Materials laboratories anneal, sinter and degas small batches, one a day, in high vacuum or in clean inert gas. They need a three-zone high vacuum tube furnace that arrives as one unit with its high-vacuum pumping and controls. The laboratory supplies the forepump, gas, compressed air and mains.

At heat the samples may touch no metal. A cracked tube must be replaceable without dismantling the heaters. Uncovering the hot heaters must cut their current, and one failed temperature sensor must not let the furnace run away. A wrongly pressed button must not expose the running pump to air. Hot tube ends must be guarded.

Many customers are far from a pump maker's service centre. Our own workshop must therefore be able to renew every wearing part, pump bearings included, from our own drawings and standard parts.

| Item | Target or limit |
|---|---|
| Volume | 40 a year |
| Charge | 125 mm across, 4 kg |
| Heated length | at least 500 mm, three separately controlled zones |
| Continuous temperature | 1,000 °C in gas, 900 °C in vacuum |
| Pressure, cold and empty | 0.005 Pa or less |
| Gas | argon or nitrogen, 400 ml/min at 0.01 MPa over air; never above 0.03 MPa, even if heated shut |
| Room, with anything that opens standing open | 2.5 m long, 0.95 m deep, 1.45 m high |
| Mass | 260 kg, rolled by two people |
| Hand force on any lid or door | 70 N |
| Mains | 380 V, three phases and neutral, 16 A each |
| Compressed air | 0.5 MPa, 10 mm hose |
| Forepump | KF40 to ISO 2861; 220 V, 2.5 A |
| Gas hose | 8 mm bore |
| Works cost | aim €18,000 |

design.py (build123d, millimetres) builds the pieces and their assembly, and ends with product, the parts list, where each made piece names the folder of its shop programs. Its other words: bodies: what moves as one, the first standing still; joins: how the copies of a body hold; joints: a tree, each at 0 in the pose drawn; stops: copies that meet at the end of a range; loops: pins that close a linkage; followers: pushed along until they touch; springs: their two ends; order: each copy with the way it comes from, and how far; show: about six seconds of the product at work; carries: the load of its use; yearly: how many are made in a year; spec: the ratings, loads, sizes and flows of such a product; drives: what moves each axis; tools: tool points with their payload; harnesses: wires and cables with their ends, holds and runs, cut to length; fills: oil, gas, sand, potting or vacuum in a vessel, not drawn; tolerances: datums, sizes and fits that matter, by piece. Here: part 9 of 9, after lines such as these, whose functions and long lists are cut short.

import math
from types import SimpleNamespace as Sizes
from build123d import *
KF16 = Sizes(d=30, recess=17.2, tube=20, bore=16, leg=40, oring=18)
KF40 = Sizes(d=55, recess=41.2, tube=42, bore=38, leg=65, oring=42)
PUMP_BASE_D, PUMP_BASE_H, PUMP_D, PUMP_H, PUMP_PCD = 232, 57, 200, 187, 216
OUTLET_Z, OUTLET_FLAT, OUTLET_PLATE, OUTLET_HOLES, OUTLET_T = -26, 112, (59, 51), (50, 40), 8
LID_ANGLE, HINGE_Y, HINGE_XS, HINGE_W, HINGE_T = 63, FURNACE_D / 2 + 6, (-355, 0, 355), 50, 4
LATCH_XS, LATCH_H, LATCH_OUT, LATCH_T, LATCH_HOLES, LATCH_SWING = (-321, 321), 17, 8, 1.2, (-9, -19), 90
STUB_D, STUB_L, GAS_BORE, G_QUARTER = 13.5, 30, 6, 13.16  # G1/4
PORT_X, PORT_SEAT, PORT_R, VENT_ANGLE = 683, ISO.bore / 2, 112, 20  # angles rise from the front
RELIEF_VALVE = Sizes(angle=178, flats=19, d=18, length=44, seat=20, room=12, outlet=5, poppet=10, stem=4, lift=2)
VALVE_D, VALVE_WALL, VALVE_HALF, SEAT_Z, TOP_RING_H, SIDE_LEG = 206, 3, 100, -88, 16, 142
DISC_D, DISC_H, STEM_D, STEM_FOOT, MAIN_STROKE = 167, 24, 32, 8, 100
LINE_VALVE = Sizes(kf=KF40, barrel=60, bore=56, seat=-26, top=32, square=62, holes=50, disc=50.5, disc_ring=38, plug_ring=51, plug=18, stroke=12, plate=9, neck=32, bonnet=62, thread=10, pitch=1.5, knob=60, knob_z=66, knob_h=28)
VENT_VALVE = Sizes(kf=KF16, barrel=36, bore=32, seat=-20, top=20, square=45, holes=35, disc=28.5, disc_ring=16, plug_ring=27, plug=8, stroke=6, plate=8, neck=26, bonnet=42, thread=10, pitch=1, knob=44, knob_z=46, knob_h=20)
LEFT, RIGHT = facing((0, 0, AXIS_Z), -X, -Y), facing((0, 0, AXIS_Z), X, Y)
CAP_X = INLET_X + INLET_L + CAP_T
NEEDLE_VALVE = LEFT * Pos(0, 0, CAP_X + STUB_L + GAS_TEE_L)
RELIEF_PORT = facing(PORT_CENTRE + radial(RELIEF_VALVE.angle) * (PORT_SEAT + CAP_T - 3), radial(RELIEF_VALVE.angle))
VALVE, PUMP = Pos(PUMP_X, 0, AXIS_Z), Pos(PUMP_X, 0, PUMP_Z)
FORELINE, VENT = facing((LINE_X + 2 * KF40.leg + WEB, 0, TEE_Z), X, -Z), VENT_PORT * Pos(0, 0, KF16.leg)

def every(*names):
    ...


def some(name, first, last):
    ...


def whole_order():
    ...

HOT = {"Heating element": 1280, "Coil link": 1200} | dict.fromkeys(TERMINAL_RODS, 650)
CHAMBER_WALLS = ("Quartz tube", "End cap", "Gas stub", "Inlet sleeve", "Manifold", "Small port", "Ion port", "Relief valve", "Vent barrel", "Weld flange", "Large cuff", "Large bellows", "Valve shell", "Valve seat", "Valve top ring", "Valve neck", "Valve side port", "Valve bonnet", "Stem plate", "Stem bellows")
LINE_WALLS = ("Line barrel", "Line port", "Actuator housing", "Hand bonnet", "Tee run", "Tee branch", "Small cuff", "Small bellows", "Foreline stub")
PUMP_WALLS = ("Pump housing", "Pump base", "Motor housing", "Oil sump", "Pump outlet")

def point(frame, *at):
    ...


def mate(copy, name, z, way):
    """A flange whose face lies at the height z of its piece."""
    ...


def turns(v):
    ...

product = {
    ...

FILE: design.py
    "order": whole_order(),
    "show": [
        {"move": {"lid": LID_ANGLE}, "seconds": 1.2},
        {"move": {"left bail": -108, "right bail": -108, "isolator": 90, "selector": 90}, "seconds": 0.2},
        {"move": {"left latch": LATCH_SWING, "right latch": LATCH_SWING, "left bail": -177.5, "right bail": -177.5, "forepump button": -2}, "seconds": 0.3},
        {"move": {"foreline valve": turns(LINE_VALVE), "roughing valve": LINE_VALVE.stroke, "roughing button": -2}, "seconds": 0.8},
        {"move": {"roughing valve": 0, "roughing button": 0}, "seconds": 0.2},
        {"move": {"backing valve": LINE_VALVE.stroke, "backing button": -2, "rotor": 360, "pump fan": 360}, "seconds": 0.3},
        {"move": {"main valve": MAIN_STROKE, "main valve button": -2, "start button": -2, "rotor": 1800, "pump fan": 1440, "left fan": 1080, "right fan": 1080}, "seconds": 1, "steady": True},
        {"light": True, "seconds": 0.4},
        {"move": {"main valve": 0, "main valve button": 0, "start button": 0, "rotor": 2520}, "seconds": 0.6},
        {"move": {"needle valve": 720, "vent valve": 1080, "left latch": 0, "right latch": 0, "left bail": -108, "right bail": -108}, "seconds": 0.4},
        {"move": {"left bail": 0, "right bail": 0}, "seconds": 0.2},
        {"move": {"lid": 0}, "seconds": 1.2},
    ],
    "spec": {
        "size": [2210, 810, 1290],
        "grams": 215000,  # an estimate, with the pump's oil and without a forepump
        "volts": 380,
        "watts": 8000,
        "mbar": 1e-5,
        "bar": 0.2,
        "range_c": [20, 1200],
        "rpm": 27000,
        "meets": ["Ar", "N2"],
        "vacuum": every(*CHAMBER_WALLS, *LINE_WALLS, *PUMP_WALLS),
        "wetted": every(*CHAMBER_WALLS, *LINE_WALLS, "Tube cushion", "Tube seal", "Cap seal"),  # and the discs, stems, rings and gauges on the gas's way
        "hot": {copy: celsius for name, celsius in HOT.items() for copy in every(name)},
        "mates": [
            mate("Foreline stub-1", "KF40 flange", 0, -1),
            mate("Line port-3", "KF40 flange", 0, -1),
            mate("Line barrel-1", "KF40 flange", -KF40.leg, -1),
            mate("Tee run-1", "KF40 flange", KF40.leg, 1),
            mate("Valve side port-1", "KF40 flange", 0, -1),
            mate("Pump outlet-1", "KF40 flange", SIDE_LEG - OUTLET_FLAT, 1),
            mate("Small port-1", "KF16 flange", 0, -1),
            mate("Vent port-1", "KF16 flange", 0, -1),
            mate("Ion port-1", "KF25 flange", 0, -1),
            *(mate(flange, "ISO-K160 flange", 0, -1) for flange in some("Weld flange", 3, 6)),
            ["Gas stub-1", "G1/4"],
        ],
        "flows": [
            {"of": "argon", "bar": 0.2, "in": point(NEEDLE_VALVE, 0, 0, 55), "out": point(LEFT, 0, 0, CAP_X), "open": {"needle valve": 1080}, "shut": {"needle valve": 0}, "bore": 1.5},
            {"of": "argon", "bar": 0.2, "in": point(RELIEF_PORT, 0, 0, 0), "out": point(RELIEF_PORT, 0, RELIEF_VALVE.d / 2 - 2, STUB_L + RELIEF_VALVE.seat + RELIEF_VALVE.outlet), "open": {"relief valve": RELIEF_VALVE.lift}, "shut": {"relief valve": 0}},
            {"of": "vacuum", "in": point(VALVE, VALVE_D / 2, 0, 0), "out": point(FORELINE, KF40.leg, 0, 0), "open": {"roughing valve": LINE_VALVE.stroke, "foreline valve": turns(LINE_VALVE)}, "shut": {"roughing valve": 0, "foreline valve": turns(LINE_VALVE)}},
            {"of": "vacuum", "in": point(RIGHT, 0, 0, 0), "out": point(PUMP, 0, 0, PUMP_H + 20), "open": {"main valve": MAIN_STROKE}, "shut": {"main valve": 0}, "bore": 90},
            {"of": "air", "in": point(VENT, KF16.leg - 4, 0, 0), "out": point(RIGHT, 0, 0, PORT_X), "open": {"vent valve": turns(VENT_VALVE)}, "shut": {"vent valve": 0}},
        ],
    },
}
